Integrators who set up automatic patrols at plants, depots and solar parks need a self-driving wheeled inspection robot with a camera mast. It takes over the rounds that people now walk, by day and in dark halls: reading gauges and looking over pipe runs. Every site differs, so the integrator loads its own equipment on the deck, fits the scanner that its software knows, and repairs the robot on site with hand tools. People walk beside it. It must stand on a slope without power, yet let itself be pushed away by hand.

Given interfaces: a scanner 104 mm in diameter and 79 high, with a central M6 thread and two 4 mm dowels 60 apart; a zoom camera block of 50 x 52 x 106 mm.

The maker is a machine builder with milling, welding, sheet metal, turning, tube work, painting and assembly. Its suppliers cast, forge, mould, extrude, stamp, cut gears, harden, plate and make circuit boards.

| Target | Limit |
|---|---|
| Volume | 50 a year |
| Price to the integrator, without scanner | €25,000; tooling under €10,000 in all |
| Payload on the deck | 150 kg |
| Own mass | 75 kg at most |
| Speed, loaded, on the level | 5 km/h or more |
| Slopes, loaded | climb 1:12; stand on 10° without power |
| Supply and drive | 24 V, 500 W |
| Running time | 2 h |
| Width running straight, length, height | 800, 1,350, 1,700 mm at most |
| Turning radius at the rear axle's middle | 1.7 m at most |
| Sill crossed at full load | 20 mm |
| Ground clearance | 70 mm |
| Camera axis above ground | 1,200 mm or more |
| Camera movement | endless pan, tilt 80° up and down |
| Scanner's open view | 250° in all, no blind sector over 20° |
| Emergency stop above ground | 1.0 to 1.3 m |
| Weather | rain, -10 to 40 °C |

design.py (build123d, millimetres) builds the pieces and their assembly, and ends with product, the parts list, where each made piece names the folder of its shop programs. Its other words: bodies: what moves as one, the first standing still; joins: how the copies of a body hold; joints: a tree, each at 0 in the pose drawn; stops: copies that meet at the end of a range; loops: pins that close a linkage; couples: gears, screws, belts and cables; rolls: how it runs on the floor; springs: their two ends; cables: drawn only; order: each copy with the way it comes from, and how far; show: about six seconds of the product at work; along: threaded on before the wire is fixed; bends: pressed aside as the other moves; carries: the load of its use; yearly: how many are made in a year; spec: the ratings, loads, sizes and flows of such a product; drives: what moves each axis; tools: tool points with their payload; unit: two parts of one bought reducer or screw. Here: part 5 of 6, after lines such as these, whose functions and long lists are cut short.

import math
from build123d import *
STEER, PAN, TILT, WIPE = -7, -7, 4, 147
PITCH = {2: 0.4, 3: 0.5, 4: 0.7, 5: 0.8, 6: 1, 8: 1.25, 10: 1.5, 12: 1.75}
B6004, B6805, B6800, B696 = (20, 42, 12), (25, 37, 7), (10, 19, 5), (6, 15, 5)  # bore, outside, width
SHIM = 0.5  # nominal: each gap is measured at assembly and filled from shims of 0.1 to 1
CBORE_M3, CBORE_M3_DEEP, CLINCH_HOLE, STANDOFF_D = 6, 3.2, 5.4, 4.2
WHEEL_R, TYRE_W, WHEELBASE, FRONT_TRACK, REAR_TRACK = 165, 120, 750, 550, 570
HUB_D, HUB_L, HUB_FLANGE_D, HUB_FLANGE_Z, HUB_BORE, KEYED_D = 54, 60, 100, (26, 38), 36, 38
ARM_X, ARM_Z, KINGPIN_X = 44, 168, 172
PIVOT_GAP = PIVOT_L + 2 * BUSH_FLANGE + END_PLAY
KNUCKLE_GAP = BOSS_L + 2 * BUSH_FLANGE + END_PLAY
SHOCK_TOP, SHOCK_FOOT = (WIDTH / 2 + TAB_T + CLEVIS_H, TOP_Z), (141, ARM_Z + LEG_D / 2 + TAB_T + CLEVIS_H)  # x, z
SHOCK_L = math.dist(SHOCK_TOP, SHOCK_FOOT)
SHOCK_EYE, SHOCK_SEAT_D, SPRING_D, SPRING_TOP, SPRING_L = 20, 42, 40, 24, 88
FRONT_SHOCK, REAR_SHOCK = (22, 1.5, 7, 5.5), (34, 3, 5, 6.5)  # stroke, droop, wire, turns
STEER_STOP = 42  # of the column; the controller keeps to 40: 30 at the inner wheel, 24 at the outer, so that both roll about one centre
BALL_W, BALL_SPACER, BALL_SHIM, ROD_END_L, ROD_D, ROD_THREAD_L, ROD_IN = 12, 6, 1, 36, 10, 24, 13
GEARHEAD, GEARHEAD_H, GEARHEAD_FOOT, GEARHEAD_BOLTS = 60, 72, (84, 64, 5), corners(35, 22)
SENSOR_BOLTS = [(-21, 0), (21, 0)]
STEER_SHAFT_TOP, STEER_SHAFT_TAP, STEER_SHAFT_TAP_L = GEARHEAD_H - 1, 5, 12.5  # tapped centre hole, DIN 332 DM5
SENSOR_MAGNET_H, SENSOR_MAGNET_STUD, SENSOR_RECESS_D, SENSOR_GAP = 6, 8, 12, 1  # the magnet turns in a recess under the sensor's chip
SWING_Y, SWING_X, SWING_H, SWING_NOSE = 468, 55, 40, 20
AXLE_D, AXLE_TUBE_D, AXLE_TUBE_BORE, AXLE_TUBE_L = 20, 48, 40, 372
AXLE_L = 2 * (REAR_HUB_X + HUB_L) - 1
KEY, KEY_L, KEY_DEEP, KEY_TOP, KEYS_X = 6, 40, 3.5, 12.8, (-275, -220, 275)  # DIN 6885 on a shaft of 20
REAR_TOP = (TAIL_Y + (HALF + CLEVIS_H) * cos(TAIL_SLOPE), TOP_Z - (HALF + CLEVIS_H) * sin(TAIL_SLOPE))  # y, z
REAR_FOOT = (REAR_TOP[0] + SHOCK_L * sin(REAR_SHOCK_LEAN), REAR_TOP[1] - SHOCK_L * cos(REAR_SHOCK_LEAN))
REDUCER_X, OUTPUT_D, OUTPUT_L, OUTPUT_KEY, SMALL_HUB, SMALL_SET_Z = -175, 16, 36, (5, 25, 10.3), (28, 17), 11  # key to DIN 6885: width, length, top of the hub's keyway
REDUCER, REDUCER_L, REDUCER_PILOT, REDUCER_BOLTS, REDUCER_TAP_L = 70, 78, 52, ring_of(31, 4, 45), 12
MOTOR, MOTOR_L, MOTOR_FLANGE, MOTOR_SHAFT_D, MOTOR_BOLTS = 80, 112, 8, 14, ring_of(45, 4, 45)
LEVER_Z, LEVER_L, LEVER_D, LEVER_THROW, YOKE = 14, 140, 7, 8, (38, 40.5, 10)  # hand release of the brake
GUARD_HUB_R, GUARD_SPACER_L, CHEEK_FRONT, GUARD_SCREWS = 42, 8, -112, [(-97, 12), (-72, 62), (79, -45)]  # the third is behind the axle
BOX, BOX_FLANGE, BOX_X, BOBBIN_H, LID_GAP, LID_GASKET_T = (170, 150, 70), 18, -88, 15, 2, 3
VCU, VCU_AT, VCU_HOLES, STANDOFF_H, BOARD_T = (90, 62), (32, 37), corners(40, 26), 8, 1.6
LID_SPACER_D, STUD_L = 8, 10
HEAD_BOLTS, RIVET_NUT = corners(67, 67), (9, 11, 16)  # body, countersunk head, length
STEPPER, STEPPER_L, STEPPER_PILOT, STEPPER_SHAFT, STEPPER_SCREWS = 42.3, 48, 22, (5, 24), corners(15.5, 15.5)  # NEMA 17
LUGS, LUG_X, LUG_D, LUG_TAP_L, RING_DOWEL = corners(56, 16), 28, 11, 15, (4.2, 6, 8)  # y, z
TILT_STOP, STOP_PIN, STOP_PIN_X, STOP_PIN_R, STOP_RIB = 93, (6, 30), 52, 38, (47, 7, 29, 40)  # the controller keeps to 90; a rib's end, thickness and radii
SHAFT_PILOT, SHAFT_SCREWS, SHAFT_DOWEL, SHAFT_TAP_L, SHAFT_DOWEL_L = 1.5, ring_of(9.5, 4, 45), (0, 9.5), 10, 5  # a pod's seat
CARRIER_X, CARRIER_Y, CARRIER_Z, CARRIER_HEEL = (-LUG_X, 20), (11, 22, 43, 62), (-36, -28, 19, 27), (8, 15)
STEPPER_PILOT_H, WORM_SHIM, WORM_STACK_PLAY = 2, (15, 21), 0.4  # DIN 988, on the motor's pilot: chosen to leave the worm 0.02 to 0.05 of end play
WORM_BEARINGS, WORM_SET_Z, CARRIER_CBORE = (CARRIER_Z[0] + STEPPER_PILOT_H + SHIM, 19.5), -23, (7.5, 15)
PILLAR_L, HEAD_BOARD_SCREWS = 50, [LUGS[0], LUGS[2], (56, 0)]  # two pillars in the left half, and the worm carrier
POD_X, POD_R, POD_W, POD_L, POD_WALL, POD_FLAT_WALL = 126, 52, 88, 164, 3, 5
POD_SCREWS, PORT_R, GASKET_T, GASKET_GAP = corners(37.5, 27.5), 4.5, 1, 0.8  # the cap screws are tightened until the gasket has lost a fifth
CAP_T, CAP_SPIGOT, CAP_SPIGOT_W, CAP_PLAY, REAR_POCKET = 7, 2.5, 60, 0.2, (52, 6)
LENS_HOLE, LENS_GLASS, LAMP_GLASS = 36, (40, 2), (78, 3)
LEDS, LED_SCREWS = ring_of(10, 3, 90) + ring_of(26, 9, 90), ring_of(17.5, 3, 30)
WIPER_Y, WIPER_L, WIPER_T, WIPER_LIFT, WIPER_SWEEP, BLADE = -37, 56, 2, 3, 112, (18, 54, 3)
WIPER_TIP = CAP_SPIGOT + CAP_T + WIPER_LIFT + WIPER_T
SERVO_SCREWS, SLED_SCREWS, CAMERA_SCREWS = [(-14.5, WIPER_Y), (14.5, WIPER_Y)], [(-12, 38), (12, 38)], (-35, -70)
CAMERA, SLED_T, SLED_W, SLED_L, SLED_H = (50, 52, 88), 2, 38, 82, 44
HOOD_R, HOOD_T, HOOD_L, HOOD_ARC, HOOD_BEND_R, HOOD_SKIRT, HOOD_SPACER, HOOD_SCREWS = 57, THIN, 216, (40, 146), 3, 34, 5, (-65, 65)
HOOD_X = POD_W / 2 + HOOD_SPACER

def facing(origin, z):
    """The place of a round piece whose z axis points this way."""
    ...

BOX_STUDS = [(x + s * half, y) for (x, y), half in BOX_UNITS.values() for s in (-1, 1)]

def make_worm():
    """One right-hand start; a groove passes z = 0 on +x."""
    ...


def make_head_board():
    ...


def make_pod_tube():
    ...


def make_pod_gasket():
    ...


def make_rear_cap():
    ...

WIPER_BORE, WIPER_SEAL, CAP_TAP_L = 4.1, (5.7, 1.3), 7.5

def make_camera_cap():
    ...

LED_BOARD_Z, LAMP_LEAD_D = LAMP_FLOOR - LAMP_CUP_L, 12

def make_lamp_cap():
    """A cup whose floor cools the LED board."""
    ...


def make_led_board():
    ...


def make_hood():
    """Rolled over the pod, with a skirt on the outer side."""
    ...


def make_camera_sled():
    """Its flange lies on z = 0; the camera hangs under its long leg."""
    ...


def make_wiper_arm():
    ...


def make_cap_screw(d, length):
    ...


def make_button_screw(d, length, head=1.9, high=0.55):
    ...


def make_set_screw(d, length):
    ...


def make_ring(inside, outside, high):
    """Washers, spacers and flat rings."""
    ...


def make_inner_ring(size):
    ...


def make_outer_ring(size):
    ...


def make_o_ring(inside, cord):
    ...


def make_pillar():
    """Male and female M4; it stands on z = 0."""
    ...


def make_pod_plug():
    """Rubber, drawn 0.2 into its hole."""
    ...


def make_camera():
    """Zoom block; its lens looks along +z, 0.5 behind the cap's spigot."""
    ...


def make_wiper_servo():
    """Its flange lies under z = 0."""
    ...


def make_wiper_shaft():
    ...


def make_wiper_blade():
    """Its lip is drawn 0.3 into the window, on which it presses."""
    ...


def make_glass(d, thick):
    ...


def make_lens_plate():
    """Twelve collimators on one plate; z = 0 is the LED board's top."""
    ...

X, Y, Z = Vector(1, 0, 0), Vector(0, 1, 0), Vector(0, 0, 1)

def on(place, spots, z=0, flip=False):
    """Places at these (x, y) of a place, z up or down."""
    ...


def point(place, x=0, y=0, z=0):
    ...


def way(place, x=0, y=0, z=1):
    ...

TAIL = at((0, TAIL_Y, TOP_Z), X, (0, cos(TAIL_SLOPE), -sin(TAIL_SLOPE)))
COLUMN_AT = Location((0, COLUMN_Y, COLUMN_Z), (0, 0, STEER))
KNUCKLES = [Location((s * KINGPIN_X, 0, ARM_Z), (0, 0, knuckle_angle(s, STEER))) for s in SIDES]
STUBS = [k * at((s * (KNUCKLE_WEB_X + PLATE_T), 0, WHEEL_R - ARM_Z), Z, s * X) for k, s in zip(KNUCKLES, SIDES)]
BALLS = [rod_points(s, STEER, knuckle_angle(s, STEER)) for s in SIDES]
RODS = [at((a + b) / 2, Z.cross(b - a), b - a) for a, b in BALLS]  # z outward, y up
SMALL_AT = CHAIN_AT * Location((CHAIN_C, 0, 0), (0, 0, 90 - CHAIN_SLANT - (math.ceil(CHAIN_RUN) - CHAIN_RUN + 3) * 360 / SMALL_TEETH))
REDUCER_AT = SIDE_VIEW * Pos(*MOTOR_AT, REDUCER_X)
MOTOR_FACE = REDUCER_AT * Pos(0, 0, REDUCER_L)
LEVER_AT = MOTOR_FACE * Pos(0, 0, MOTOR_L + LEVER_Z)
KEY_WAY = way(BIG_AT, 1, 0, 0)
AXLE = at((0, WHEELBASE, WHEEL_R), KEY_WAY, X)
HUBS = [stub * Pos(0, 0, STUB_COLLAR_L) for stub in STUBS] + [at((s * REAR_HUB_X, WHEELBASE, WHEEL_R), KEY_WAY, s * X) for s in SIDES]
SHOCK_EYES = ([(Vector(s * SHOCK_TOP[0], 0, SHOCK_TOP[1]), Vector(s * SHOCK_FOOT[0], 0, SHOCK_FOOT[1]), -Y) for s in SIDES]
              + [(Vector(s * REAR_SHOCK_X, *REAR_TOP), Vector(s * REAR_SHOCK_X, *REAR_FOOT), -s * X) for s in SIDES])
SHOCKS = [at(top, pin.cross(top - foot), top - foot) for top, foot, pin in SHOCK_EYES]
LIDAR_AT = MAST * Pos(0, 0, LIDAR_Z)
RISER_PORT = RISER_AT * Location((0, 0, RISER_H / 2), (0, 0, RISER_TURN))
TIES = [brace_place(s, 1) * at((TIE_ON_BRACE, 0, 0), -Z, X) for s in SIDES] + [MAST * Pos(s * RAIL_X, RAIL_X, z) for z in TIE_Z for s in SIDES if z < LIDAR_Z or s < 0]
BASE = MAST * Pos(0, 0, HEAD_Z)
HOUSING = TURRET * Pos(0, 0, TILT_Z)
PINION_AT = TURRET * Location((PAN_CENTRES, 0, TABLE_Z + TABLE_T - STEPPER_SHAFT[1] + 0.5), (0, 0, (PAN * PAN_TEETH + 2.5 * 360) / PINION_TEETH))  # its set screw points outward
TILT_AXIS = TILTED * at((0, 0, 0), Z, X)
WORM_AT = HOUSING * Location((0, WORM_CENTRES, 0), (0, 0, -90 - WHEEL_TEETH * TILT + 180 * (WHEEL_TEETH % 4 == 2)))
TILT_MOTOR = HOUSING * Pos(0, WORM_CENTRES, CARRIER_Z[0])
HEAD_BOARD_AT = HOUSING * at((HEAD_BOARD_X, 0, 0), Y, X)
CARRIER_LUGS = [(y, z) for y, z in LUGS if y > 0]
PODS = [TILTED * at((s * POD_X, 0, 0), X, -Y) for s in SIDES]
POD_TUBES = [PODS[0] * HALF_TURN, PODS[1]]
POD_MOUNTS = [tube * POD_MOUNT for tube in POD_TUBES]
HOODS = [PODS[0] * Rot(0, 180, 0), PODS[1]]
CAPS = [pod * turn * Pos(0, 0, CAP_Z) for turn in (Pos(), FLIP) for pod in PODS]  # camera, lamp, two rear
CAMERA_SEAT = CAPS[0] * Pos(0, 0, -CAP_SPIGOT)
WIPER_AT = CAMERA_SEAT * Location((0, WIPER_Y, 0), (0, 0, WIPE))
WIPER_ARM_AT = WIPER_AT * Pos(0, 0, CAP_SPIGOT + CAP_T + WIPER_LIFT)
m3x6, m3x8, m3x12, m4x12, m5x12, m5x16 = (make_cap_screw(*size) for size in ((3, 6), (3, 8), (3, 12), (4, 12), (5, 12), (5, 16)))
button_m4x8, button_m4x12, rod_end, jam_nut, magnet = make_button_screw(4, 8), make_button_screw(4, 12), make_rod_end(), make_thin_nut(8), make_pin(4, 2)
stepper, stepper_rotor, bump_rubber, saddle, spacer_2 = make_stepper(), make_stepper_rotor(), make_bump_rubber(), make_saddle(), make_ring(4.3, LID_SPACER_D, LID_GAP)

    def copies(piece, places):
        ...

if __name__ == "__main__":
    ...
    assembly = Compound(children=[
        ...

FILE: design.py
        *copies(make_ring(*RING_DOWEL), [HOUSING * facing((CARRIER_X[0] - RING_DOWEL[2] / 2, y, z), X) for y, z in CARRIER_LUGS]),  # Ring dowel
        *copies(make_cap_screw(4, 45), [HOUSING * facing((CARRIER_X[1] - CARRIER_CBORE[1], y, z), X) for y, z in CARRIER_LUGS]),  # Carrier screw
        WORM_AT * make_worm(),  # Worm-1
        WORM_AT * facing((0, 5, WORM_SET_Z), Y) * make_set_screw(3, 3),  # Worm set screw-1
        TILT_MOTOR * Pos(0, 0, STEPPER_PILOT_H) * make_ring(*WORM_SHIM, SHIM),  # Worm shim-1
        WORM_AT * Pos(0, 0, WORM_BEARINGS[0]) * make_inner_ring(B6800),  # Worm foot bearing inner-1
        WORM_AT * Pos(0, 0, WORM_BEARINGS[0]) * make_outer_ring(B6800),  # Worm foot bearing outer-1
        WORM_AT * Pos(0, 0, WORM_BEARINGS[1]) * make_inner_ring(B696),  # Worm tip bearing inner-1
        WORM_AT * Pos(0, 0, WORM_BEARINGS[1]) * make_outer_ring(B696),  # Worm tip bearing outer-1
        HEAD_BOARD_AT * make_head_board(),  # Head board-1
        *copies(make_pillar(), on(HEAD_BOARD_AT, HEAD_BOARD_SCREWS[:2], -PILLAR_L)),  # Board pillar
        HEAD_BOARD_AT * Pos(*HEAD_BOARD_SCREWS[2], -LID_GAP) * spacer_2,  # Board spacer-1
        *copies(make_button_screw(4, 10), on(HEAD_BOARD_AT, HEAD_BOARD_SCREWS, BOARD_T)),  # Head board screw

        *copies(make_pod_tube(), POD_TUBES),  # Pod tube
        *copies(make_cap_screw(3, 10), [p for mount in POD_MOUNTS for p in on(mount, SHAFT_SCREWS, POD_FLAT_WALL - SHAFT_PILOT)]),  # Pod screw
        *copies(make_pod_plug(), [tube * facing((POD_W / 2, 0, 0), X) for tube in POD_TUBES]),  # Pod plug
        *copies(make_pod_gasket(), [cap * Pos(0, 0, -(GASKET_GAP + GASKET_T) / 2) for cap in CAPS]),  # Pod gasket
        CAPS[0] * make_camera_cap(),  # Camera cap-1
        CAPS[1] * make_lamp_cap(),  # Lamp cap-1
        *copies(make_rear_cap(), CAPS[2:]),  # Rear cap
        *copies(m3x12, [p for cap in CAPS for p in on(cap, POD_SCREWS, CAP_T - CBORE_M3_DEEP)]),  # Cap screw
        CAPS[0] * Pos(0, 0, CAP_T - LENS_GLASS[1]) * make_glass(*LENS_GLASS),  # Camera window-1
        CAMERA_SEAT * make_camera_sled(),  # Camera sled-1
        CAMERA_SEAT * make_camera(),  # Camera-1
        *copies(m3x8, on(CAMERA_SEAT, SLED_SCREWS, -SLED_T, True)),  # Sled screw
        *copies(m3x6, [CAMERA_SEAT * facing((0, CAMERA[1] / 2 + SLED_T, z), Y) for z in CAMERA_SCREWS]),  # Camera screw
        CAMERA_SEAT * Pos(0, WIPER_Y, 0) * make_wiper_servo(),  # Wiper servo-1
        WIPER_AT * make_wiper_shaft(),  # Wiper shaft-1
        *copies(m3x8, on(CAMERA_SEAT, SERVO_SCREWS, -3, True)),  # Servo screw
        WIPER_AT * Pos(0, 0, WIPER_SEAL[1] / 2) * make_o_ring(4, 1),  # Wiper seal-1
        WIPER_ARM_AT * make_wiper_arm(),  # Wiper arm-1
        WIPER_ARM_AT * Pos(0, 0, -WIPER_LIFT) * make_wiper_blade(),  # Wiper blade-1
        WIPER_ARM_AT * Pos(0, 0, WIPER_T) * make_cap_screw(2, 6),  # Wiper screw-1
        CAPS[1] * Pos(0, 0, LED_BOARD_Z) * make_led_board(),  # LED board-1
        *copies(make_button_screw(3, 6), on(CAPS[1], LED_SCREWS, LED_BOARD_Z + BOARD_T)),  # LED board screw
        CAPS[1] * Pos(0, 0, LED_BOARD_Z + BOARD_T) * make_lens_plate(),  # Lens plate-1
        CAPS[1] * Pos(0, 0, CAP_T - LAMP_GLASS[1]) * make_glass(*LAMP_GLASS),  # Lamp window-1
        *copies(make_hood(), HOODS),  # Hood
        *copies(make_ring(4.2, 8, HOOD_SPACER), [hood * facing((POD_W / 2, 0, z), X) for hood in HOODS for z in HOOD_SCREWS]),  # Hood spacer
        *copies(button_m4x12, [hood * facing((HOOD_X + HOOD_T, 0, z), X) for hood in HOODS for z in HOOD_SCREWS]),  # Hood screw
    ])


# ================================================================ product
def named(name, *numbers):
    return [f"{name}-{n}" for n in numbers or (1,)]


def every(name, count, first=1):
    return named(name, *range(first, first + count))


def one_of(*names):
    return [f"{name}-1" for name in names]


def xyz(vector):
    return [round(v, 4) for v in Vector(vector)]


def made(material, finish, *names):
    return {name: {"folder": name.lower().replace(" ", "_"), "material": material, "finish": finish} for name in names}


def standard(size, *names, **more):
    return {name: {"bought": size, **more} for name in names}


def unit(sold_as, *parts):
    """The parts of one bought unit: name, material, finish, grams and threads."""
    return {name: {"bought": sold_as, "material": material, "finish": finish, "grams": grams, **({"threads": threads} if threads else {})} for name, material, finish, grams, *threads in parts}


def thread(d, start, end, male=False, pitch=None, **more):
    return {"male": male, "d": d, "pitch": pitch or PITCH[d], "from": xyz(start), "to": xyz(end), **more}


def tapped(d, spots, face, floor):
    return [thread(d, (x, y, face), (x, y, floor)) for x, y in spots]


STEEL, ALLOY, BLACK, PALE, ZINC, DARK = "mild steel S235", "aluminium 6061-T6", "black paint", "#b9beb8 paint", "zinc steel", "black plastic"
PIECES = {
    **made(STEEL, BLACK, "Spine", "Cross tube", "Floor cross tube", "Floor side tube", "Frame post", "Front upright", "Tail tube", "Rear loop", "Hoop", "Bumper strut", "Bumper", "Mast sleeve", "Tube insert",
           "Pivot plate", "Swing tab", "Column boss", "Stop block", "Steering cradle", "Battery tray", "Floor plate", "Antenna tab", "Pivot tube", "Kingpin boss",
           "Pitman arm", "Axle tube", "Motor stay", "Motor plate", "Shock tab", "Mast foot", "Mast rail", "Mast post", "Mast brace", "Rung", "Shelf rung", "Stop tube",
           "Mast rear plate", "Lidar shelf", "Mast top plate", "Riser", "Head plate"),
    **made("structural steel S355", BLACK, "Top rail", "Shock plate", "Swing tube", "Shock ear", "Arm leg", "Arm gusset", "Knuckle", "Steering arm", "Stub axle", "Steering column"),
    **made("structural steel S355", ZINC, "Reducer plate"),
    **made("stainless steel 303", "stainless steel", "Pivot sleeve", "Kingpin sleeve", "Shock sleeve", "Tie rod", "Pan spindle", "Tilt shaft"),
    **made(STEEL, "blackened steel", "Hub spacer", "Axle spacer", "Axle collar", "Sprocket collar"),
    **made(STEEL, ZINC, "Stub washer", "Axle washer"),
    **made("steel C45", "steel", "Rear axle"),
    **made("case-hardening steel 16MnCr5", "blackened steel", "Pan pinion"),
    **made("steel C45", "blackened steel", "Worm"),
    **made("phosphor bronze", "bronze", "Worm wheel"),
    **made("acetal (POM)", DARK, "Nip guard"),
    **made(ALLOY, BLACK, "Free hub", "Keyed hub", "Sprocket hub", "Lidar spacer"),
    **made(ALLOY, "aluminium", "Pan spacer", "Pan seal", "Pan gear", "Worm carrier"),
    **made(ALLOY, PALE, "Turntable", "Camera cap", "Lamp cap", "Rear cap"),
    **made("aluminium 6063-T6", PALE, "Pod tube"),
    **made("aluminium A356", PALE, "Head base", "Housing half"),
    **made("aluminium 5052-H32", BLACK, "Deck", "Chain guard", "Guard cheek", "Control box", "Box lid"),
    **made("aluminium 5052-H32", PALE, "Hood"),
    **made("aluminium 5052-H32", "aluminium", "Camera sled"),
    **made("stainless steel 304", "stainless steel", "Wiper arm"),
    **made("rubber EPDM", "black rubber", "Battery pad", "Pod gasket"),
    **made("foam", "black rubber", "Lid gasket"),
    **made("FR4", "green plastic", "Vehicle board", "Head board"),
    **made("FR4", "white plastic", "LED board"),

    # Screws in tapped holes and the thin nuts get thread locker; the other nuts lock themselves.
    **unit("hexagon bolt ISO 4014 M10 x 160, 8.8", ("Pivot bolt", "steel", ZINC, 108, thread(10, (0, 0, -128), (0, 0, -160), True))),
    **unit("hexagon bolt ISO 4014 M10 x 70, 8.8", ("Kingpin", "steel", ZINC, 53, thread(10, (0, 0, -44), (0, 0, -70), True))),
    **standard("ISO7040 M10", "Pivot nut", "Kingpin nut"), **standard("ISO7040 M12", "Stub nut"),
    **standard("ISO4017 M8x40", "Shock bolt", "Rod end bolt"), **standard("ISO4017 M8x30", "Wheel bolt"), **standard("ISO4017 M8x25", "Mast bolt"), **standard("ISO4017 M8x20", "Axle bolt"),
    **standard("ISO7040 M8", "Shock nut", "Rod end nut", "Wheel nut"), **standard("ISO4035 M8", "Inner jam nut"), **standard("ISO4017 M4x25", "Shelf bolt"),
    **standard("ISO4017 M5x16", "Reducer bolt"), **standard("ISO7089 M6", "Slide washer"), **standard("ISO7089 M4", "Fuse washer"), **standard("ISO4017 M5x12", "Clip bolt"),
    **standard("ISO7040 M5", "Gearmotor nut", "Clip nut"), **standard("ISO10511 M4", "Mount nut", "Stud nut", "Driver nut", "Saddle nut", "Guard nut", "Fuse nut"),
    **standard("ISO4762 M6x12", "Antenna screw", "Slide screw"), **standard("ISO4762 M6x16", "Sprocket screw"), **standard("ISO4762 M6x25", "Head screw", "Lidar screw", finish=ZINC),
    **standard("ISO4762 M5x12", "Controller screw", "Computer screw", "Stop screw"), **standard("ISO4762 M5x16", "Motor screw"), **standard("ISO4762 M5x20", "Gearmotor screw"),
    **standard("ISO4762 M4x12", "Spindle screw"), **standard("ISO4762 M4x16", "Housing screw"), **standard("ISO4762 M4x20", "Seam screw", finish=ZINC), **standard("ISO4762 M4x45", "Carrier screw"), **standard("ISO4762 M4x55", "Guard screw"),
    **standard("ISO4762 M3x6", "Vehicle board screw", "Camera screw"), **standard("ISO4762 M3x8", "Sensor screw", "Slip ring screw", "Sled screw", "Servo screw"),
    **standard("ISO4762 M3x10", "Pod screw"), **standard("ISO4762 M3x12", "Pan gear screw", "Stepper screw", "Cap screw", finish=ZINC), **standard("ISO4762 M2x6", "Wiper screw", finish=ZINC),
    **standard("ISO7380 M4x8", "Lid screw"), **standard("ISO7380 M4x10", "Head board screw"), **standard("ISO7380 M4x12", "Driver screw", "Saddle screw", "Hood screw", finish=ZINC), **standard("ISO7380 M3x6", "LED board screw"),
    **standard("ISO4026 M5x5", "Sprocket set screw"), **standard("ISO4026 M5x8", "Wheel set screw"), **standard("ISO4026 M3x3", "Worm set screw", "Pinion set screw"),
    **standard("STUD M4x10", "Box stud"), **standard("CLINCH M4", "Clinch nut"), **standard("STANDOFF M3x8", "Standoff"),
    **standard("ISO2338 4x20", "Lidar dowel"), **standard("ISO2338 3x10", "Seam dowel"), **standard("ISO2338 3x12", "Foot dowel"), **standard("ISO2338 3x8", "Pod dowel"), **standard("ISO2338 6x30", "Stop pin"),
    **standard("MAGNET 4x2", "Home magnet"), **standard("ORING 4x1", "Wiper seal"),
    **standard("BEARING 6004 2RS", "Wheel bearing inner", "Wheel bearing outer"), **standard("BEARING 6805", "Pan bearing inner", "Pan bearing outer", "Tilt bearing inner", "Tilt bearing outer"),
    **standard("BEARING 6800", "Worm foot bearing inner", "Worm foot bearing outer"), **standard("BEARING 696", "Worm tip bearing inner", "Worm tip bearing outer"),
    **standard("flanged composite bush 16 x 18 x 12, flange 24", "Pivot bush", "Kingpin bush", material="mild steel strip with sintered bronze and PTFE lining", finish="tin-plated steel", grams=6.3),
    **standard("external circlip DIN 471 25 x 1.2", "Spindle circlip", material="spring steel", finish="blackened steel", grams=1.9, flexible=True),
    **standard("bore circlip DIN 472 42 x 1.75, groove 44.5 x 1.85", "Axle circlip", material="spring steel", finish="blackened steel", grams=5.4, flexible=True),
    **standard("shim washer 10 x 24 x 0.5, stainless", "Pivot shim", "Kingpin shim", material="stainless steel", finish="stainless steel", grams=1.5),
    **unit("shim ring 8 x 14 x 0.5, stainless, DIN 988", ("Shock shim", "stainless steel", "stainless steel", 0.4)),
    **unit("shim ring 15 x 21 x 0.5, steel, DIN 988", ("Worm shim", "steel", "steel", 0.7)),
    **unit("heavy washer DIN 7349 M5, 15 x 2", ("Gearmotor washer", "steel", ZINC, 2.4)),
    **unit("spherical plain bearing GE 12 C, 12 x 22 x 10, PTFE-lined, 11 kN", ("Column bearing inner", "steel", "chrome", 7), ("Column bearing outer", "steel", "steel", 8)),
    **unit("weld stud M4 x 12, ISO 13918 PT, steel 4.8, copper plated", ("Fuse stud", STEEL, "copper plated steel", 1, thread(4, (0, 0, 2), (0, 0, 12), True))),
    **standard("cable tie 200 x 3.6", "Cable tie", material="PA6", finish=DARK, grams=0.5, flexible=True),
    **standard("webbing strap 25 mm with cam buckle", "Battery strap", material="fabric", finish="black fabric", grams=40),
    **unit("thin nut ISO 4035 M8, left-hand", ("Outer jam nut", "steel", ZINC, 3, thread(8, (0, 0, 0), (0, 0, 4), hand="left"))),
    **unit("spring pin ISO 8752 6 x 24", ("Column pin", "spring steel", "blackened steel", 3)),
    **unit("parallel key DIN 6885 A 6 x 6 x 40", ("Axle key", "steel C45", "steel", 11)),

    **unit("ring dowel 4.2 x 6 x 8", ("Ring dowel", "steel", "steel", 0.9)),
    **unit("rivet nut M6, countersunk head", ("Head nut", "steel", ZINC, 4, thread(6, (0, 0, -RIVET_NUT[2] / 2), (0, 0, -RIVET_NUT[2])))),
    **unit("steel spacer 8.1 x 11 x 6", ("Ball spacer", "steel", ZINC, 2)),
    **unit("steel spacer 8.1 x 11 x 2", ("Outer spacer", "steel", ZINC, 0.7)),
    **unit("steel spacer 8.1 x 11 x 1", ("Ball shim", "steel", ZINC, 0.3)),
    **unit("aluminium round spacer M4 x 5, plain, outside 8", ("Hood spacer", "aluminium", "aluminium", 0.5)),
    **standard("aluminium round spacer M4 x 2, plain, outside 8", "Lid spacer", "Board spacer", material="aluminium", finish="aluminium", grams=0.2),
    **unit("aluminium round spacer M4 x 8, plain, outside 8", ("Guard spacer", "aluminium", "aluminium", 0.8)),
    **unit("aluminium round spacer M4 x 30, plain, outside 8", ("Guard post", "aluminium", "aluminium", 2.9)),
    **unit("aluminium hexagon spacer M4 x 50, male and female", ("Board pillar", "aluminium", "aluminium", 5.6, thread(4, (0, 0, 0), (0, 0, -8), True), *tapped(4, [(0, 0)], PILLAR_L, PILLAR_L - 10))),
    **standard("ribbed plug for tube 22 x 1.5", "Bumper plug", material="LDPE", finish=DARK, grams=2, flexible=True),
    **standard("ribbed plug for tube 40 x 20 x 1.5", "Block plug", material="LDPE", finish=DARK, grams=4),
    # The grommets are potted round their cables, which seals and relieves them.
    **unit("rubber grommet for a hole of 28, bore 22", ("Box grommet", "rubber EPDM", "black rubber", 3)),
    **unit("rubber grommet for a hole of 18, bore 12", ("Riser grommet", "rubber EPDM", "black rubber", 2)),
    **unit("rubber blanking plug for a hole of 26", ("Pod plug", "rubber EPDM", "black rubber", 3)),
    **unit("rubber cap for a GX16 socket", ("Socket cap", "rubber EPDM", "black rubber", 1.3)),
    **unit("split rubber bush 8 x 17 x 10", ("Slip ring bush", "rubber NBR", "black rubber", 2.3)),
    **unit("cable P-clip 5, M5", ("Cable clip", "PA6", DARK, 1)),
    **unit("cushioned cable clamp for a bundle of 10 and a screw M5, steel with EPDM lining", ("Lead clip", "steel", ZINC, 6.5)),
    **unit("cable saddle 22 x 8, two holes M4", ("Cable saddle", "PA6", DARK, 2)),
    **unit("wiper rubber, T section 3 x 3.3, cut to 36", ("Wiper blade", "rubber EPDM", "black rubber", 0.3)),
    **unit("radial shaft seal 25 x 32 x 4, NBR", ("Tilt seal", "rubber NBR", "black rubber", 2)),
    **unit("rubber buffer mount 15 x 15 M4, two studs 10 mm", ("Rubber mount", "rubber NR", "black rubber", 7, thread(4, (0, 0, BOBBIN_H), (0, 0, BOBBIN_H + STUD_L), True), thread(4, (0, 0, 0), (0, 0, -STUD_L), True))),
    **unit("female rod end M8, right-hand, bore 8, 10 kN", ("Inner rod end", "steel", ZINC, 32.7, *tapped(8, [(0, 0)], -ROD_END_L, 16 - ROD_END_L)), ("Inner ball", "steel", "chrome", 10.3)),
    **unit("female rod end M8, left-hand, bore 8, 10 kN", ("Outer rod end", "steel", ZINC, 32.7, thread(8, (0, 0, -ROD_END_L), (0, 0, 16 - ROD_END_L), hand="left")), ("Outer ball", "steel", "chrome", 10.3)),
    **unit("pneumatic wheel 13 x 5.00-6, turf tyre on a steel rim, 4 bolts on 82, 130 kg", ("Rim", "steel", BLACK, 750), ("Tyre", "rubber NR", "black rubber", 1600)),
    **unit("coil-over shock absorber 145 between bushed eyes of 12, stroke 22, spring 150 N/mm, free length 90", ("Front shock rod", "steel", "chrome", 110), ("Front shock body", "steel", "chrome", 190),
           ("Front shock spring", "spring steel", "chrome", 165), ("Front bump rubber", "rubber NR", "black rubber", 3.5)),
    **unit("coil-over shock absorber 147 between bushed eyes of 12, stroke 34, spring 26 N/mm, free length 92", ("Rear shock rod", "steel", "chrome", 115), ("Rear shock body", "steel", "chrome", 175),
           ("Rear shock spring", "spring steel", "chrome", 105), ("Rear bump rubber", "rubber NR", "black rubber", 3.5)),
    **unit("roller chain 06B-1, 68 links, 8.9 kN", ("Chain", "steel", "blackened steel", 265)),
    **unit("plate sprocket 06B-1, 52 teeth, bore 50", ("Big sprocket", "steel C45", "blackened steel", 690)),
    **unit("sprocket 06B-1, 13 teeth, bore 16 with keyway", ("Small sprocket", "steel C45", "blackened steel", 80, thread(5, (SMALL_HUB[0] / 2, 0, -SMALL_SET_Z), (OUTPUT_KEY[2], 0, -SMALL_SET_Z)))),
    **unit("planetary reducer 70, 8:1, 24 N m, 48 peak, shaft 16 for a radial load of 1050 N at its middle, 1650 peak",
           ("Reducer", "aluminium", BLACK, 900, *tapped(5, REDUCER_BOLTS, 0, REDUCER_TAP_L), *tapped(5, MOTOR_BOLTS, REDUCER_L, REDUCER_L - REDUCER_TAP_L)),
           ("Reducer output", "steel", "steel", 430), ("Reducer input", "steel", "steel", 170)),
    **unit("brushless servo motor 80, 24 V 500 W, 3000 rpm, 1.6 N m, with spring-applied brake 24 V 3 N m, its latching hand release with a sealed switch of 5 A, and encoder of 1000 lines",
           ("Drive motor", "aluminium", BLACK, 1450), ("Drive rotor", "steel", "steel", 650), ("Lever switch", "PBT-GF30", DARK, 12), ("Switch plunger", "stainless steel", "stainless steel", 1),
           ("Brake", "steel", BLACK, 520), ("Brake disc", "steel", "steel", 40), ("Brake lever", "steel", ZINC, 85), ("Drive encoder", "PBT-GF30", DARK, 40), ("Code disc", "aluminium", "aluminium", 5)),
    **unit("DC gear motor 24 V 80 W, right-angle planetary 300:1, 40 N m", ("Steering gearmotor", "steel", BLACK, 2000, *tapped(3, SENSOR_BOLTS, GEARHEAD_H, GEARHEAD_H - 7)),
           ("Steering motor cap", "aluminium", "aluminium", 35), ("Steering output", "steel", "steel", 330, *tapped(STEER_SHAFT_TAP, [(0, 0)], STEER_SHAFT_TOP, STEER_SHAFT_TOP - STEER_SHAFT_TAP_L))),
    **unit("magnetic absolute angle sensor 5 V, 12 bit", ("Steering sensor", "PBT-GF30", DARK, 25)),
    **unit("position marker M5 x 8, brass, with a diametric magnet 6 x 2.5, NdFeB N35H", ("Sensor magnet", "brass", "brass", 4, thread(STEER_SHAFT_TAP, (0, 0, 0), (0, 0, -SENSOR_MAGNET_STUD), True))),
    **unit("DC motor driver 24 V 10 A, CAN", ("Steering driver", "aluminium", "#2c3a78 paint", 170)),
    **unit("brushless servo controller 24 V, 25 A, 60 A peak, CAN, with enable input", ("Drive controller", "aluminium", BLACK, 480)),
    **unit("fanless navigation computer 12 V 30 W, with inertial unit, radio link and Ethernet switch", ("Computer", "aluminium", BLACK, 900)),
    **unit("lithium battery pack 24 V 35 Ah, 7S7P of 21700 cells, with protection board and thermistor, 60 A", ("Battery", "ABS V0", "#1d3f8f plastic", 4300)),
    **unit("DC-DC converter 24 V to 12 V, 180 W, limited to 15 A", ("Converter", "aluminium", "aluminium", 190)),
    **unit("DC contactor 60 A, coil 12 V", ("Contactor", "PBT-GF30 V0", DARK, 110)),
    **unit("fuse holder, sealed, with 50 A fuse", ("Fuse holder", "PA6-GF30 V0", DARK, 40)),
    **unit("fuse block of four separate ways with fuses 15, 10, 5 and 3 A, and a minus bar 60 A", ("Fuse block", "PA6-GF30 V0", DARK, 55)),
    **unit("blocking diode 45 V 10 A, potted", ("Charge diode", "PBT-GF30 V0", DARK, 12)),
    **unit("key isolator switch 24 V 100 A, M22", ("Isolator", "PA6-GF30 V0", "red plastic", 45, thread(22, (0, 0, -10), (0, 0, 0), True, 1.5))),
    **unit("panel nut M22 x 1.5", ("Isolator nut", "PA6-GF30", DARK, 2, thread(22, (0, 0, 0), (0, 0, 5), pitch=1.5))),
    **unit("charging socket GX16, 2 pins, 7 A", ("Charge socket", "brass", "chrome", 12, thread(16, (0, 0, -10), (0, 0, 0), True, 1))),
    **unit("panel nut M16 x 1", ("Socket nut", "brass", "chrome", 3, thread(16, (0, 0, 0), (0, 0, 3), pitch=1))),
    **unit("compact emergency stop station, 2 NC contacts, 24 V 6 A", ("Stop station", "PC", "yellow plastic", 110), ("Stop button", "PC", "red plastic", 25)),
    **unit("GNSS and radio puck antenna, M6", ("Antenna", "ASA", "white plastic", 90, *tapped(6, [(0, 0)], 0, 10))),
    **unit("lidar scanner, 16 channels, 12 V 9 W, with its own brushless motor", ("Lidar base", "aluminium", "aluminium", 330, *tapped(6, [(0, 0)], 0, 12)), ("Lidar window", "PC", "#14181f plastic", 40),
           ("Lidar cap", "aluminium", "aluminium", 120), ("Lidar rotor", "aluminium", DARK, 380)),
    **unit("NEMA stepper motor 17, 42 x 48, D shaft 5, 0.55 N m, 12 V 1.7 A", ("Stepper", "steel", "blackened steel", 300, *tapped(3, STEPPER_SCREWS, 0, -4.5)), ("Stepper rotor", "steel", "steel", 70)),
    **unit("capsule slip ring 15.5, Ethernet and 6 circuits of 5 A", ("Slip ring", "PBT-GF30", DARK, 25), ("Slip ring rotor", "PBT-GF30", DARK, 5)),
    **unit("Hall switch 5 x 26, 5 V", ("Hall switch", "stainless steel", "stainless steel", 3)),
    **unit("network zoom camera block 30x, 12 V 5 W", ("Camera", "aluminium", DARK, 300, *[thread(3, (0, CAMERA[1] / 2, z), (0, CAMERA[1] / 2 - 5, z)) for z in CAMERA_SCREWS])),
    **unit("micro servo 5 V 2 W, 0.25 N m, with a long shaft", ("Wiper servo", "PA6-GF30", DARK, 12),
           ("Wiper shaft", "stainless steel", "stainless steel", 3, *tapped(2, [(0, 0)], WIPER_TIP, WIPER_TIP - 7.5))),
    **unit("coated glass window 40 x 2", ("Camera window", "glass", "clear", 6)),
    **unit("toughened glass window 78 x 3", ("Lamp window", "glass", "clear", 36)),
    **unit("lens array for 12 LEDs, 25 degrees", ("Lens plate", "acrylic", "clear", 18)),
}

WHEELS = ["left front wheel", "right front wheel", "drive", "drive"]
SHOCK_NAMES = ["left front shock", "right front shock", "left rear shock", "right rear shock"]
SHOCK_PARTS = [[f"{end} {part}-{k}" for part in ("shock rod", "shock body", "shock spring", "bump rubber")] for end in ("Front", "Rear") for k in (1, 2)]
SHOCK_ARMS = ["left arm", "right arm", "swing arm", "swing arm"]
HANDS = [(1, "left", -1), (2, "right", 1)]


def pair(name, k):
    return named(name, 2 * k - 1, 2 * k)


def wheel_bolts(k):
    return every("Wheel bolt", 4, 4 * k - 3)


def wheel_parts(k):
    return [f"Rim-{k}", f"Tyre-{k}", *every("Wheel nut", 4, 4 * k - 3)]


def ball_parts(k):
    return [f"Ball shim-{k}", f"Rod end bolt-{k}", f"Rod end nut-{k}"]


BODIES = {"frame": ["Spine-1"]}
for k, hand, _ in HANDS:
    BODIES[f"{hand} arm"] = [f"Pivot tube-{k}", f"Kingpin boss-{k}", f"Arm gusset-{k}", *pair("Shock ear", 4 + k), *[f"Shock {part}-{2 * k}" for part in ("sleeve", "shim", "bolt", "nut")],
                             *pair("Arm leg", k), *pair("Pivot bush", k), *pair("Kingpin bush", k)]
    BODIES[f"{hand} knuckle"] = [f"Knuckle-{k}", *pair("Wheel bearing inner", k), *ball_parts(2 + k),
                                 *[f"{name}-{k}" for name in ("Stub axle", "Steering arm", "Kingpin sleeve", "Kingpin shim", "Kingpin", "Kingpin nut", "Hub spacer", "Stub washer", "Stub nut", "Outer ball", "Outer spacer")]]
    BODIES[f"{hand} front wheel"] = [f"Free hub-{k}", *pair("Wheel bearing outer", k), *wheel_bolts(k), *wheel_parts(k)]
    BODIES[f"{hand} tie rod"] = [f"{name}-{k}" for name in ("Tie rod", "Inner rod end", "Outer rod end", "Inner jam nut", "Outer jam nut")]
for shock, (rod, body, spring, rubber) in zip(SHOCK_NAMES, SHOCK_PARTS):
    BODIES[f"{shock} rod"], BODIES[shock] = [rod, spring, rubber], [body]
BODIES |= {
    "steering": [*one_of("Steering column", "Pitman arm", "Column pin", "Column bearing inner", "Steering output", "Sensor magnet"), *every("Inner ball", 2), *every("Ball spacer", 2), *ball_parts(1), *ball_parts(2)],
    "swing arm": ["Pivot tube-3", *pair("Pivot bush", 3), *every("Shock tab", 4), *[f"Shock {part}-{k}" for part in ("sleeve", "shim", "bolt", "nut") for k in (6, 8)], *pair("Wheel bearing outer", 3),
                  *one_of("Axle tube", "Axle circlip", "Motor stay", "Motor plate", "Reducer plate", "Reducer", "Drive motor", "Brake", "Lever switch", "Switch plunger", "Drive encoder"),
                  *one_of("Chain guard", "Guard cheek", "Nip guard", "Guard post", "Chain"), *every("Swing tube", 2),
                  *[copy for name in ("Guard spacer", "Guard screw", "Guard nut") for copy in every(name, len(GUARD_SCREWS))],
                  *[copy for name in ("Reducer bolt", "Slide washer", "Slide screw", "Motor screw") for copy in every(name, 4)]],
    "rear axle": [*one_of("Rear axle", "Axle spacer", "Axle collar", "Sprocket collar", "Sprocket hub", "Big sprocket"), *every("Sprocket screw", 4), *every("Axle key", len(KEYS_X)),
                  *every("Keyed hub", 2), *every("Axle washer", 2), *every("Axle bolt", 2), *pair("Wheel bearing inner", 3), *[copy for k in (3, 4) for copy in wheel_bolts(k) + wheel_parts(k)]],
    "brake lever": ["Brake lever-1"],
    "reducer output": one_of("Reducer output", "Small sprocket", "Sprocket set screw"),
    "drive rotor": one_of("Drive rotor", "Reducer input", "Brake disc", "Code disc"),
    "lidar rotor": ["Lidar rotor-1"],
    "turret": [*one_of("Pan spindle", "Spindle circlip", "Turntable", "Hall switch", "Slip ring rotor", "Slip ring bush", "Worm carrier", "Head board", "Board spacer", "Worm shim", "Worm foot bearing outer", "Worm tip bearing outer"),
               *[copy for name in ("Pan bearing inner", "Stepper", "Housing half", "Seam dowel", "Foot dowel", "Ring dowel", "Tilt seal", "Tilt bearing outer", "Carrier screw", "Board pillar") for copy in every(name, 2)],
               *[copy for name in ("Spindle screw", "Seam screw", "Housing screw") for copy in every(name, 4)], *every("Head board screw", 3), *every("Stepper screw", 8)],
    "pan pinion": one_of("Stepper rotor", "Pan pinion", "Pinion set screw"),
    "worm": ["Stepper rotor-2", *one_of("Worm", "Worm set screw", "Worm foot bearing inner", "Worm tip bearing inner")],
    "pods": ["Home magnet-2", *one_of("Tilt shaft", "Stop pin", "Worm wheel", "Wheel set screw", "Camera cap", "Lamp cap", "Camera window", "Camera sled", "Camera", "Wiper servo", "Wiper seal", "LED board", "Lens plate", "Lamp window"),
             *[copy for name in ("Tilt bearing inner", "Pod tube", "Pod dowel", "Pod plug", "Rear cap", "Sled screw", "Camera screw", "Servo screw", "Hood") for copy in every(name, 2)],
             *[copy for name in ("Pod gasket", "Hood spacer", "Hood screw") for copy in every(name, 4)], *every("LED board screw", 3), *every("Pod screw", 8), *every("Cap screw", 16)],
    "wiper": one_of("Wiper shaft", "Wiper arm", "Wiper blade", "Wiper screw"),
}


def joined(how, piece, *others):
    return [[piece, other, how] for other in others]


# Flange sealant closes the seam and foot of the housing, and the shaft and hood holes of the pods; it is not drawn
JOINS = [
    *joined("weld", "Spine-1", *one_of("Cross tube", "Column boss", "Stop block", "Battery tray"), *every("Floor cross tube", 2), *every("Pivot plate", 2)),
    *joined("weld", "Cross tube-1", *every("Front upright", 2), *every("Bumper strut", 2)),
    *joined("weld", "Cross tube-2", *every("Front upright", 2), *every("Top rail", 2)),
    *joined("weld", "Tail tube-1", "Rear loop-1", *every("Shock ear", 4, 5)),
    *joined("weld", "Battery tray-1", "Floor plate-2"),
    *joined("weld", "Bumper-1", *every("Bumper strut", 2)),
    *joined("weld", "Antenna tab-1", "Top rail-1"),
    *joined("weld", "Steering column-1", "Pitman arm-1"),
    *joined("weld", "Pivot tube-3", *every("Swing tube", 2)),
    *joined("weld", "Axle tube-1", "Motor plate-1", *every("Swing tube", 2), *every("Shock tab", 4)),
    *joined("weld", "Motor stay-1", "Swing tube-1", "Motor plate-1"),
    *joined("weld", "Mast rear plate-1", *named("Rung", 2, 3)),
    *joined("weld", "Cross tube-3", *pair("Mast post", 1), *named("Rung", 4, 5)),
    *joined("weld", "Stop tube-1", *pair("Mast post", 2), *named("Rung", 4, 5), *pair("Tube insert", 5)),
    *joined("weld", "Mast top plate-1", "Riser-1", "Cross tube-3", "Stop tube-1", *named("Rung", 4, 5)),
    *joined("weld", "Head plate-1", "Riser-1"),
    *[[f"Mast post-{k}", f"Mast brace-{k}", "weld"] for k in range(1, 5)],
    *[[f"Frame post-{post}", f"Tube insert-{k}", "weld"] for k, post in enumerate((1, 2, 1, 2, 4, 3, 4, 3), 1)],
    *[join for k in range(1, 4) for join in joined("press", f"Pivot tube-{k}", *pair("Pivot bush", k))],
    *joined("weld", "Frame post-2", *every("Fuse stud", 2)),
    *joined("press", "Axle tube-1", "Wheel bearing outer-6"),
    *joined("press", "Stop block-1", "Block plug-1"),
    *joined("press", "Bumper-1", *every("Bumper plug", 2)),
    *joined("press", "Column boss-1", "Column bearing outer-1"),
    *joined("press", "Steering column-1", "Column pin-1"),
    *joined("press", "Control box-1", *every("Clinch nut", 4), *every("Standoff", 4), *every("Box stud", len(BOX_STUDS))),
    *joined("press", "Lidar shelf-1", *pair("Clinch nut", 3)),
    *joined("press", "Charge socket-1", "Socket cap-1"),
    *joined("crimp", "Head plate-1", *every("Head nut", 4)),
    *joined("press", "Lidar spacer-1", *every("Lidar dowel", 2)),
    *joined("press", "Head base-1", "Pan seal-1"),
    *joined("press", "Slip ring bush-1", "Slip ring rotor-1", "Pan spindle-1"),
    *joined("press", "Turntable-1", *every("Foot dowel", 2)),
    *joined("press", "Tilt shaft-1", "Stop pin-1", *every("Pod dowel", 2)),
    *joined("press", "Worm-1", "Worm foot bearing inner-1", "Worm tip bearing inner-1"),
    *joined("press", "Worm carrier-1", "Worm tip bearing outer-1"),
    *joined("glue", "Pan gear-1", "Home magnet-1"),
    *joined("glue", "Worm wheel-1", "Home magnet-2"),
    *joined("glue", "Turntable-1", "Hall switch-1"),
    *joined("glue", "Box lid-1", "Lid gasket-1"),
    *joined("glue", "Camera cap-1", "Camera window-1"),
    *joined("glue", "Lamp cap-1", "Lamp window-1"),
    *joined("glue", "Wiper arm-1", "Wiper blade-1"),
    *joined("glue", "Battery tray-1", "Battery pad-1"),
    *joined("tie", "Battery-1", *every("Battery strap", 2)),
    *joined("tie", "Battery tray-1", *every("Battery strap", 2)),
    *[[f"Cable tie-{k}", tube, "tie"] for k, tube in enumerate(named("Mast brace", 3, 4) + named("Mast post", 3, 4, 3, 4, 3), 1)],
]
for k, hand, _ in HANDS:
    JOINS += [
        *joined("weld", f"Floor cross tube-{k}", *every("Floor side tube", 2), *every("Floor plate", 2), *pair("Frame post", k), *pair("Hoop", k)),
        *joined("weld", f"Top rail-{k}", "Tail tube-1", "Steering cradle-1", *named("Frame post", k, k + 2), *named("Hoop", k, k + 2), *named("Mast sleeve", k, k + 2)),
        *joined("weld", f"Swing tab-{k}", f"Frame post-{k + 2}"),
        *joined("weld", f"Shock plate-{k}", f"Top rail-{k}", f"Front upright-{k}", *pair("Shock ear", k)),
        *joined("weld", f"Pivot tube-{k}", *pair("Arm leg", k)),
        *joined("weld", f"Kingpin boss-{k}", *pair("Arm leg", k)),
        *joined("weld", f"Arm gusset-{k}", *pair("Shock ear", 4 + k), *pair("Arm leg", k)),
        *joined("weld", f"Knuckle-{k}", f"Stub axle-{k}", f"Steering arm-{k}"),
        *joined("weld", f"Stub axle-{k}", f"Steering arm-{k}"),
        *joined("weld", f"Mast rail-{k}", *every("Mast foot", 2), *every("Rung", 3), *named("Mast post", k, k + 2), *named("Mast brace", k, k + 2)),
        *joined("weld", f"Shelf rung-{k}", *pair("Mast post", k)),
        *joined("press", f"Free hub-{k}", *pair("Wheel bearing outer", k)),
        *joined("press", f"Pod tube-{k}", f"Pod plug-{k}"),
        *joined("press", f"Kingpin boss-{k}", *pair("Kingpin bush", k)),
        *joined("press", f"Housing half-{k}", f"Tilt seal-{k}", f"Tilt bearing outer-{k}"),
    ]


def hinge(name, on, place, axis, moves=None, **more):
    return {"name": name, "type": "hinge", "on": on, "moves": moves or name, "at": xyz(place), "axis": xyz(axis), **more}


def arm_travel(pivot, top, foot, stroke, droop):
    """Degrees through which an arm falls and rises in the shock's stroke."""
    a, b = math.dist(pivot, top), math.dist(pivot, foot)
    rest, *limits = (math.degrees(math.acos((a * a + b * b - c * c) / (2 * a * b))) for c in (SHOCK_L, SHOCK_L + droop, SHOCK_L + droop - stroke))
    return [round(rest - limit, 2) for limit in limits]


FRONT_TRAVEL = arm_travel((ARM_X, ARM_Z), SHOCK_TOP, SHOCK_FOOT, *FRONT_SHOCK[:2])  # 50 at the wheel
REAR_TRAVEL = arm_travel((SWING_Y, WHEEL_R), REAR_TOP, REAR_FOOT, *REAR_SHOCK[:2])  # 40 at the wheel
STEER_RANGE, TILT_RANGE = [-STEER_STOP - STEER, STEER_STOP - STEER], [-TILT_STOP - TILT, TILT_STOP - TILT]
LEVEL = {"left arm": 0, "right arm": 0}
JOINTS = [
    hinge("steering", "frame", COLUMN_AT.position, Z, range=STEER_RANGE, after=LEVEL),
    hinge("swing arm", "frame", (0, SWING_Y, WHEEL_R), X, range=REAR_TRAVEL),
    hinge("drive", "swing arm", AXLE.position, X, "rear axle"),  # a live axle, as on a quad: both wheels drive and brake, and the turf tyres slip in a bend
    hinge("brake lever", "swing arm", LEVER_AT.position, way(LEVER_AT, 0, -1, 0), range=[0, LEVER_THROW], holds_by=one_of("Brake lever", "Brake")),
    hinge("reducer output", "swing arm", REDUCER_AT.position, X),
    hinge("drive rotor", "swing arm", MOTOR_FACE.position, X),
    hinge("lidar rotor", "frame", LIDAR_AT.position, Z),
    hinge("pan", "frame", BASE.position, Z, "turret"),
    hinge("pan pinion", "turret", PINION_AT.position, Z),
    hinge("tilt", "turret", HOUSING.position, way(TILT_AXIS), "pods", range=TILT_RANGE),
    hinge("worm", "turret", WORM_AT.position, Z),
    hinge("wiper", "pods", WIPER_AT.position, way(WIPER_AT), range=[-WIPER_SWEEP, 0]),
]
STOPS = [{"joint": joint, "at": end, "between": one_of(*names)} for joint, limits, *names in (
    ("steering", STEER_RANGE, "Pitman arm", "Stop block"), ("tilt", TILT_RANGE, "Stop pin", "Housing half"), ("brake lever", [0, LEVER_THROW], "Brake lever", "Brake")) for end in limits]
LOOPS, SPRINGS = [], []
for k, hand, s in HANDS:
    inner, outer = BALLS[k - 1]
    JOINTS += [
        hinge(f"{hand} arm", "frame", (s * ARM_X, 0, ARM_Z), -s * Y, range=FRONT_TRAVEL),
        hinge(f"{hand} knuckle", f"{hand} arm", KNUCKLES[k - 1].position, Z),
        hinge(f"{hand} front wheel", f"{hand} knuckle", HUBS[k - 1].position, s * way(HUBS[k - 1])),
        {**hinge(f"{hand} tie rod", "steering", inner, (outer - inner).normalized()), "type": "ball"},
    ]
    LOOPS.append({"between": [f"{hand} tie rod", f"{hand} knuckle"], "type": "ball", "at": xyz(outer), "axis": xyz(Z)})
for shock, (rod, body, spring, _), arm, place, (top, foot, pin) in zip(SHOCK_NAMES, SHOCK_PARTS, SHOCK_ARMS, SHOCKS, SHOCK_EYES):
    JOINTS += [hinge(f"{shock} rod", "frame", top, pin), {**hinge(shock, f"{shock} rod", top, way(place)), "type": "slide"}]
    LOOPS.append({"between": [shock, arm], "at": xyz(foot), "axis": xyz(pin)})
    STOPS += [{"joint": arm, "at": end, "between": [rod, body]} for end in (REAR_TRAVEL if arm == "swing arm" else FRONT_TRAVEL)]
    SPRINGS.append({"copy": spring, "from": [f"{shock} rod", xyz(point(place, z=-SPRING_TOP))], "to": [shock, xyz(point(place, z=-SPRING_TOP - SPRING_L))]})


def put(copies, way=None, travel=40, **more):
    step = {"put": [copies] if isinstance(copies, str) else copies, **more}
    return step if way is None else {**step, "from": xyz(Vector(way).normalized()), "travel": travel}


def led_in(copies, *moves):
    return put(copies, path=[xyz(move) for move in moves])


def group(name, *steps):
    return {"group": name, "steps": list(steps)}


def bearing(name, k, way, travel=20):
    return put([f"{name} inner-{k}", f"{name} outer-{k}"], way, travel)


def bushed(name, k, axis, sleeve, length):
    return [put(f"{name}-{2 * k - 1}", -axis, 15), put(f"{name}-{2 * k}", axis, 15), put(f"{sleeve}-{k}", axis, length + 5)]


def hub_group(k):
    out = way(HUBS[k - 1])
    return group(f"hub {k}", put(f"Free hub-{k}"), bearing("Wheel bearing", 2 * k - 1, -out), put(f"Hub spacer-{k}", out, HUB_L), bearing("Wheel bearing", 2 * k, out), put(wheel_bolts(k), -out, 32))


def keyed_hub_steps(k, side):
    out = side * X
    return [group(f"keyed hub {k}", put(f"Keyed hub-{k}"), put(wheel_bolts(2 + k), -out, 32)), put(f"@keyed hub {k}", out, 70), put(f"Axle washer-{k}", out, 10), put(f"Axle bolt-{k}", out, 20)]


def shock_steps(k):
    place, pin = SHOCKS[k - 1], SHOCK_EYES[k - 1][2]
    out = way(place, 1, 0, 0)
    out *= math.copysign(1, out.Z)
    return [group(f"shock {k}", put(SHOCK_PARTS[k - 1]), put(pair("Shock sleeve", k), pin, 22)), put(f"@shock {k}", out, 60),
            put(pair("Shock shim", k), out, 25), put(pair("Shock bolt", k), pin, 42), put(pair("Shock nut", k), -pin, 14)]


def arm_steps(k, hand, s):
    out = s * X
    return [
        group(f"{hand} arm", put(f"Pivot tube-{k}"), put(f"Arm leg-{2 * k - 1}", out), put(f"Arm leg-{2 * k}", out), put(f"Kingpin boss-{k}", Z, 50), put(f"Arm gusset-{k}", Z), put(pair("Shock ear", 4 + k), Z),
              *bushed("Pivot bush", k, Y, "Pivot sleeve", PIVOT_GAP), *bushed("Kingpin bush", k, Z, "Kingpin sleeve", KNUCKLE_GAP)),
        put(f"@{hand} arm", out, 80), put(f"Pivot shim-{k}", Z, 30), put(f"Pivot bolt-{k}", -Y, 165), put(f"Pivot nut-{k}", Y, 20), *shock_steps(k),
    ]


def knuckle_steps(k, hand):
    stub = way(STUBS[k - 1])
    return [
        group(f"{hand} knuckle", put(f"Knuckle-{k}"), put(f"Stub axle-{k}", stub, 10), put(f"Steering arm-{k}", way(KNUCKLES[k - 1], 0, 1, 0), 10)),
        put(f"@{hand} knuckle", stub, 50), put(f"Kingpin shim-{k}", -Y, 35), put(f"Kingpin-{k}", Z, 72), put(f"Kingpin nut-{k}", -Z, 20),
        hub_group(k), put(f"@hub {k}", stub, 90), put(f"Stub washer-{k}", stub, 30), put(f"Stub nut-{k}", stub, 30),
        put(f"Outer spacer-{k}", Y, 30), put(f"Ball shim-{2 + k}", Z, 10), put(f"Rod end bolt-{2 + k}", Z, 42), put(f"Rod end nut-{2 + k}", -Z, 30),
    ]


def tie_rod_steps(k, hand):
    rod = way(RODS[k - 1])
    return [
        group(f"{hand} tie rod", put(f"Tie rod-{k}"), put(f"Inner jam nut-{k}", -rod, 20), put(f"Outer jam nut-{k}", rod, 20),
              put([f"Inner rod end-{k}", f"Inner ball-{k}"], -rod, 20), put([f"Outer rod end-{k}", f"Outer ball-{k}"], rod, 20)),
        put(f"Ball spacer-{k}", -Z, 10), put(f"@{hand} tie rod", -Z, 30), put(f"Ball shim-{k}", -Z, 15), put(f"Rod end bolt-{k}", -Z, 42), put(f"Rod end nut-{k}", Z, 20),
    ]


REARWARD, ACROSS, AHEAD, OVER = way(TAIL), way(TILT_AXIS), way(PODS[0]), way(PODS[0], 0, 1, 0)
FRAME_STEPS = [
    put("Spine-1"), put("Cross tube-1", -Y), put(every("Floor cross tube", 2), -Z), put(every("Floor side tube", 2), Z), put(every("Frame post", 4), Z), put(every("Floor plate", 2), Z),
    put(every("Front upright", 2), Z), put("Cross tube-2", Z), put(every("Pivot plate", 2), Z), put(one_of("Column boss", "Stop block"), Z), put("Battery tray-1", Z, 200), put(every("Top rail", 2), Z),
    put("Steering cradle-1", Z, 110), put("Tail tube-1", REARWARD), put("Rear loop-1", REARWARD), put(every("Hoop", 4), Z), put(every("Bumper strut", 2), -Y), put("Bumper-1", -Y),
    put(every("Mast sleeve", 4), Z, 22), put(every("Tube insert", 4), -Y, 22), put(every("Tube insert", 4, 5), Y, 22), put("Shock plate-1", -X), put("Shock plate-2", X),
    put(every("Swing tab", 2), Y), put(pair("Shock ear", 1) + ["Antenna tab-1"], -X), put(pair("Shock ear", 2) + every("Fuse stud", 2), X), put(every("Shock ear", 4, 5), REARWARD), put("Bumper plug-1", -X), put("Bumper plug-2", X),
]
BOX_STEPS = [
    group("lid", put("Box lid-1"), put("Lid gasket-1", X, 15), put(every("Lid spacer", 4), X, 15)),
    group("control box", put("Control box-1"), put(every("Clinch nut", 4), X, 5), put(every("Standoff", 4) + every("Box stud", len(BOX_STUDS)), X, 12), put(every("Rubber mount", 4), -Z, 15), put(every("Mount nut", 4), Z, 12),
          put(one_of("Converter", "Contactor", "Fuse block", "Charge diode"), -X, 75), put(every("Stud nut", len(BOX_STUDS)), -X, 75), put("Vehicle board-1", -X, 70), put(every("Vehicle board screw", 4), -X, 70),
          put("Box grommet-1", Y, 10), put("Box grommet-2", -Y, 10), put(one_of("Isolator", "Charge socket"), Y), led_in("Isolator nut-1", -35 * Y, -60 * X), led_in("Socket nut-1", -20 * Y, -45 * X),
          put("Socket cap-1", Y, 10), put("@lid", -X, 20), put(every("Lid screw", 4), -X, 10)),
    led_in("@control box", 11 * Z, 200 * Y, -20 * Z, -200 * X), put(every("Mount nut", 4, 5), -Z, 12),
    put(every("Cable saddle", 2), Z, 20), put(every("Saddle screw", 4), Z, 15), put(every("Saddle nut", 4), -Z, 10),
]
STEERING_STEPS = [
    bearing("Column bearing", 1, Z), group("column", put("Steering column-1"), put("Pitman arm-1", Z, 55), *[step for k, hand, _ in HANDS for step in tie_rod_steps(k, hand)]),
    led_in("@column", 33 * Z, 51 * Y, 420 * X), put("Block plug-1", Z, 15), put("Steering driver-1", Z, 110), put(every("Driver screw", 2), Z, 25), put(every("Driver nut", 2), -Z, 10),
]
GEARMOTOR_STEPS = [
    put(one_of("Steering gearmotor", "Steering motor cap", "Steering output"), Z, 130), put(every("Gearmotor screw", 4), Z, 22), put(every("Gearmotor washer", 4), -Z, 14), put(every("Gearmotor nut", 4), -Z, 14),
    put("Column pin-1", way(COLUMN_AT, 1, 0, 0), 25), put("Sensor magnet-1", Z, 10), put("Steering sensor-1", Z), put(every("Sensor screw", 2), Z, 10),
    put("Drive controller-1", X, 380), put(every("Lead clip", 2), -Y, 15), put(every("Controller screw", 4), -Y, 30), put("Computer-1", X, 250), put(every("Computer screw", 4), Y, 15),
    *[led_in(copies, 20 * X, 70 * Y, 250 * X) for copies in ("Fuse holder-1", every("Fuse washer", 2), every("Fuse nut", 2))],
]
SWING_STEPS = [
    group("sprocket", put("Sprocket hub-1"), put("Big sprocket-1", X, 20), put(every("Sprocket screw", 4), X, 18)),
    group("swing arm", put("Pivot tube-3"), put("Swing tube-1", -X), put("Swing tube-2", X), put("Axle tube-1", Y), put("Motor stay-1", Z), put("Motor plate-1", -X), put(every("Shock tab", 4), Z),
          *bushed("Pivot bush", 3, X, "Pivot sleeve", PIVOT_GAP), bearing("Wheel bearing", 6, X), put("Axle circlip-1", X, 10), put("Axle spacer-1", -X, AXLE_TUBE_L), bearing("Wheel bearing", 5, -X),
          put(one_of("Reducer", "Reducer output", "Reducer input"), X, 50), put("Reducer plate-1", -X), put(every("Reducer bolt", 4), -X, 18), put(every("Slide washer", 4), X, 10), put(every("Slide screw", 4), X, 14),
          put("Small sprocket-1", -X), put("Sprocket set screw-1", way(SMALL_AT, 1, 0, 0), 10),
          put(one_of("Drive motor", "Drive rotor", "Brake", "Brake disc", "Brake lever", "Lever switch", "Switch plunger", "Drive encoder", "Code disc"), X), put(every("Motor screw", 4), X, 20),
          put(every("Guard screw", 3), X, 57), put(every("Guard spacer", 3), -X, 55), put("Guard cheek-1", -X, 50), put("Nip guard-1", -X, 50), put("Guard post-1", -X, 50),
          put("Rear axle-1", X, AXLE_L), put("Axle collar-1", X, 125), put("Sprocket collar-1", -X, 125), put(every("Axle key", len(KEYS_X)), KEY_WAY, 10), put("@sprocket", -X, 130),
          put("Chain-1", in_place="threaded"), put("Chain guard-1", -X, 130), put(every("Guard nut", 3), -X, 12), *[step for k, _, s in HANDS for step in keyed_hub_steps(k, s)]),
    put("@swing arm", -Z, 150), put("Pivot shim-3", -Z, 35), put("Pivot bolt-3", -X, 165), put("Pivot nut-3", X, 20), *shock_steps(3), *shock_steps(4),
]
FITTING_STEPS = [
    put("Battery pad-1", Z, 200), put("Antenna-1", Z), put("Antenna screw-1", -Z, 15),
    group("deck", put("Deck-1"), put(["Cable clip-1", "Cable saddle-3"], -Z, 10), put(["Clip bolt-1", *pair("Saddle screw", 3)], Z, 15), put(["Clip nut-1", *pair("Saddle nut", 3)], -Z, 10)), put("@deck", Z),
    *[step for k, hub in enumerate(HUBS, 1) for step in (put(wheel_parts(k)[:2], way(hub), 110), put(wheel_parts(k)[2:], way(hub), 20))],
]
MAST_STEPS = [
    group("mast", put("Mast rail-1"), put(every("Rung", 3), X), put("Mast rail-2", X), put(every("Mast foot", 2), -Z), put("Mast rear plate-1", Z), put(every("Mast post", 4), Z),
          put(pair("Mast brace", 1), -Y), put(pair("Mast brace", 2), Y), put("Shelf rung-1", -Y), put("Shelf rung-2", Y), put(["Cross tube-3", "Stop tube-1"], Z), put(named("Rung", 4, 5), Z), put(pair("Tube insert", 5), Y, 22),
          put("Mast top plate-1", Z), put("Riser-1", Z), put("Head plate-1", Z), put(every("Head nut", 4), Z, 18), put("Riser grommet-1", way(RISER_PORT, 0, 1, 0), 10),
          put(one_of("Stop station", "Stop button"), Y), put(every("Stop screw", 2), Y, 15)),
    put("@mast", Z), put(every("Mast bolt", 4), Z, 27),
    group("lidar", put("Lidar spacer-1"), put(every("Lidar dowel", 2), Z, 20), put(one_of("Lidar base", "Lidar window", "Lidar cap", "Lidar rotor"), Z, 10)),
    group("lidar shelf", put("Lidar shelf-1"), put(pair("Clinch nut", 3), Z, 5), put("@lidar", Z, 10), put("Lidar screw-1", -Z, 30)),
    led_in("@lidar shelf", 8 * Z, -180 * Y), put(every("Shelf bolt", 2), -Z, 27), put(every("Cable tie", len(TIES)), in_place="tied"),
]
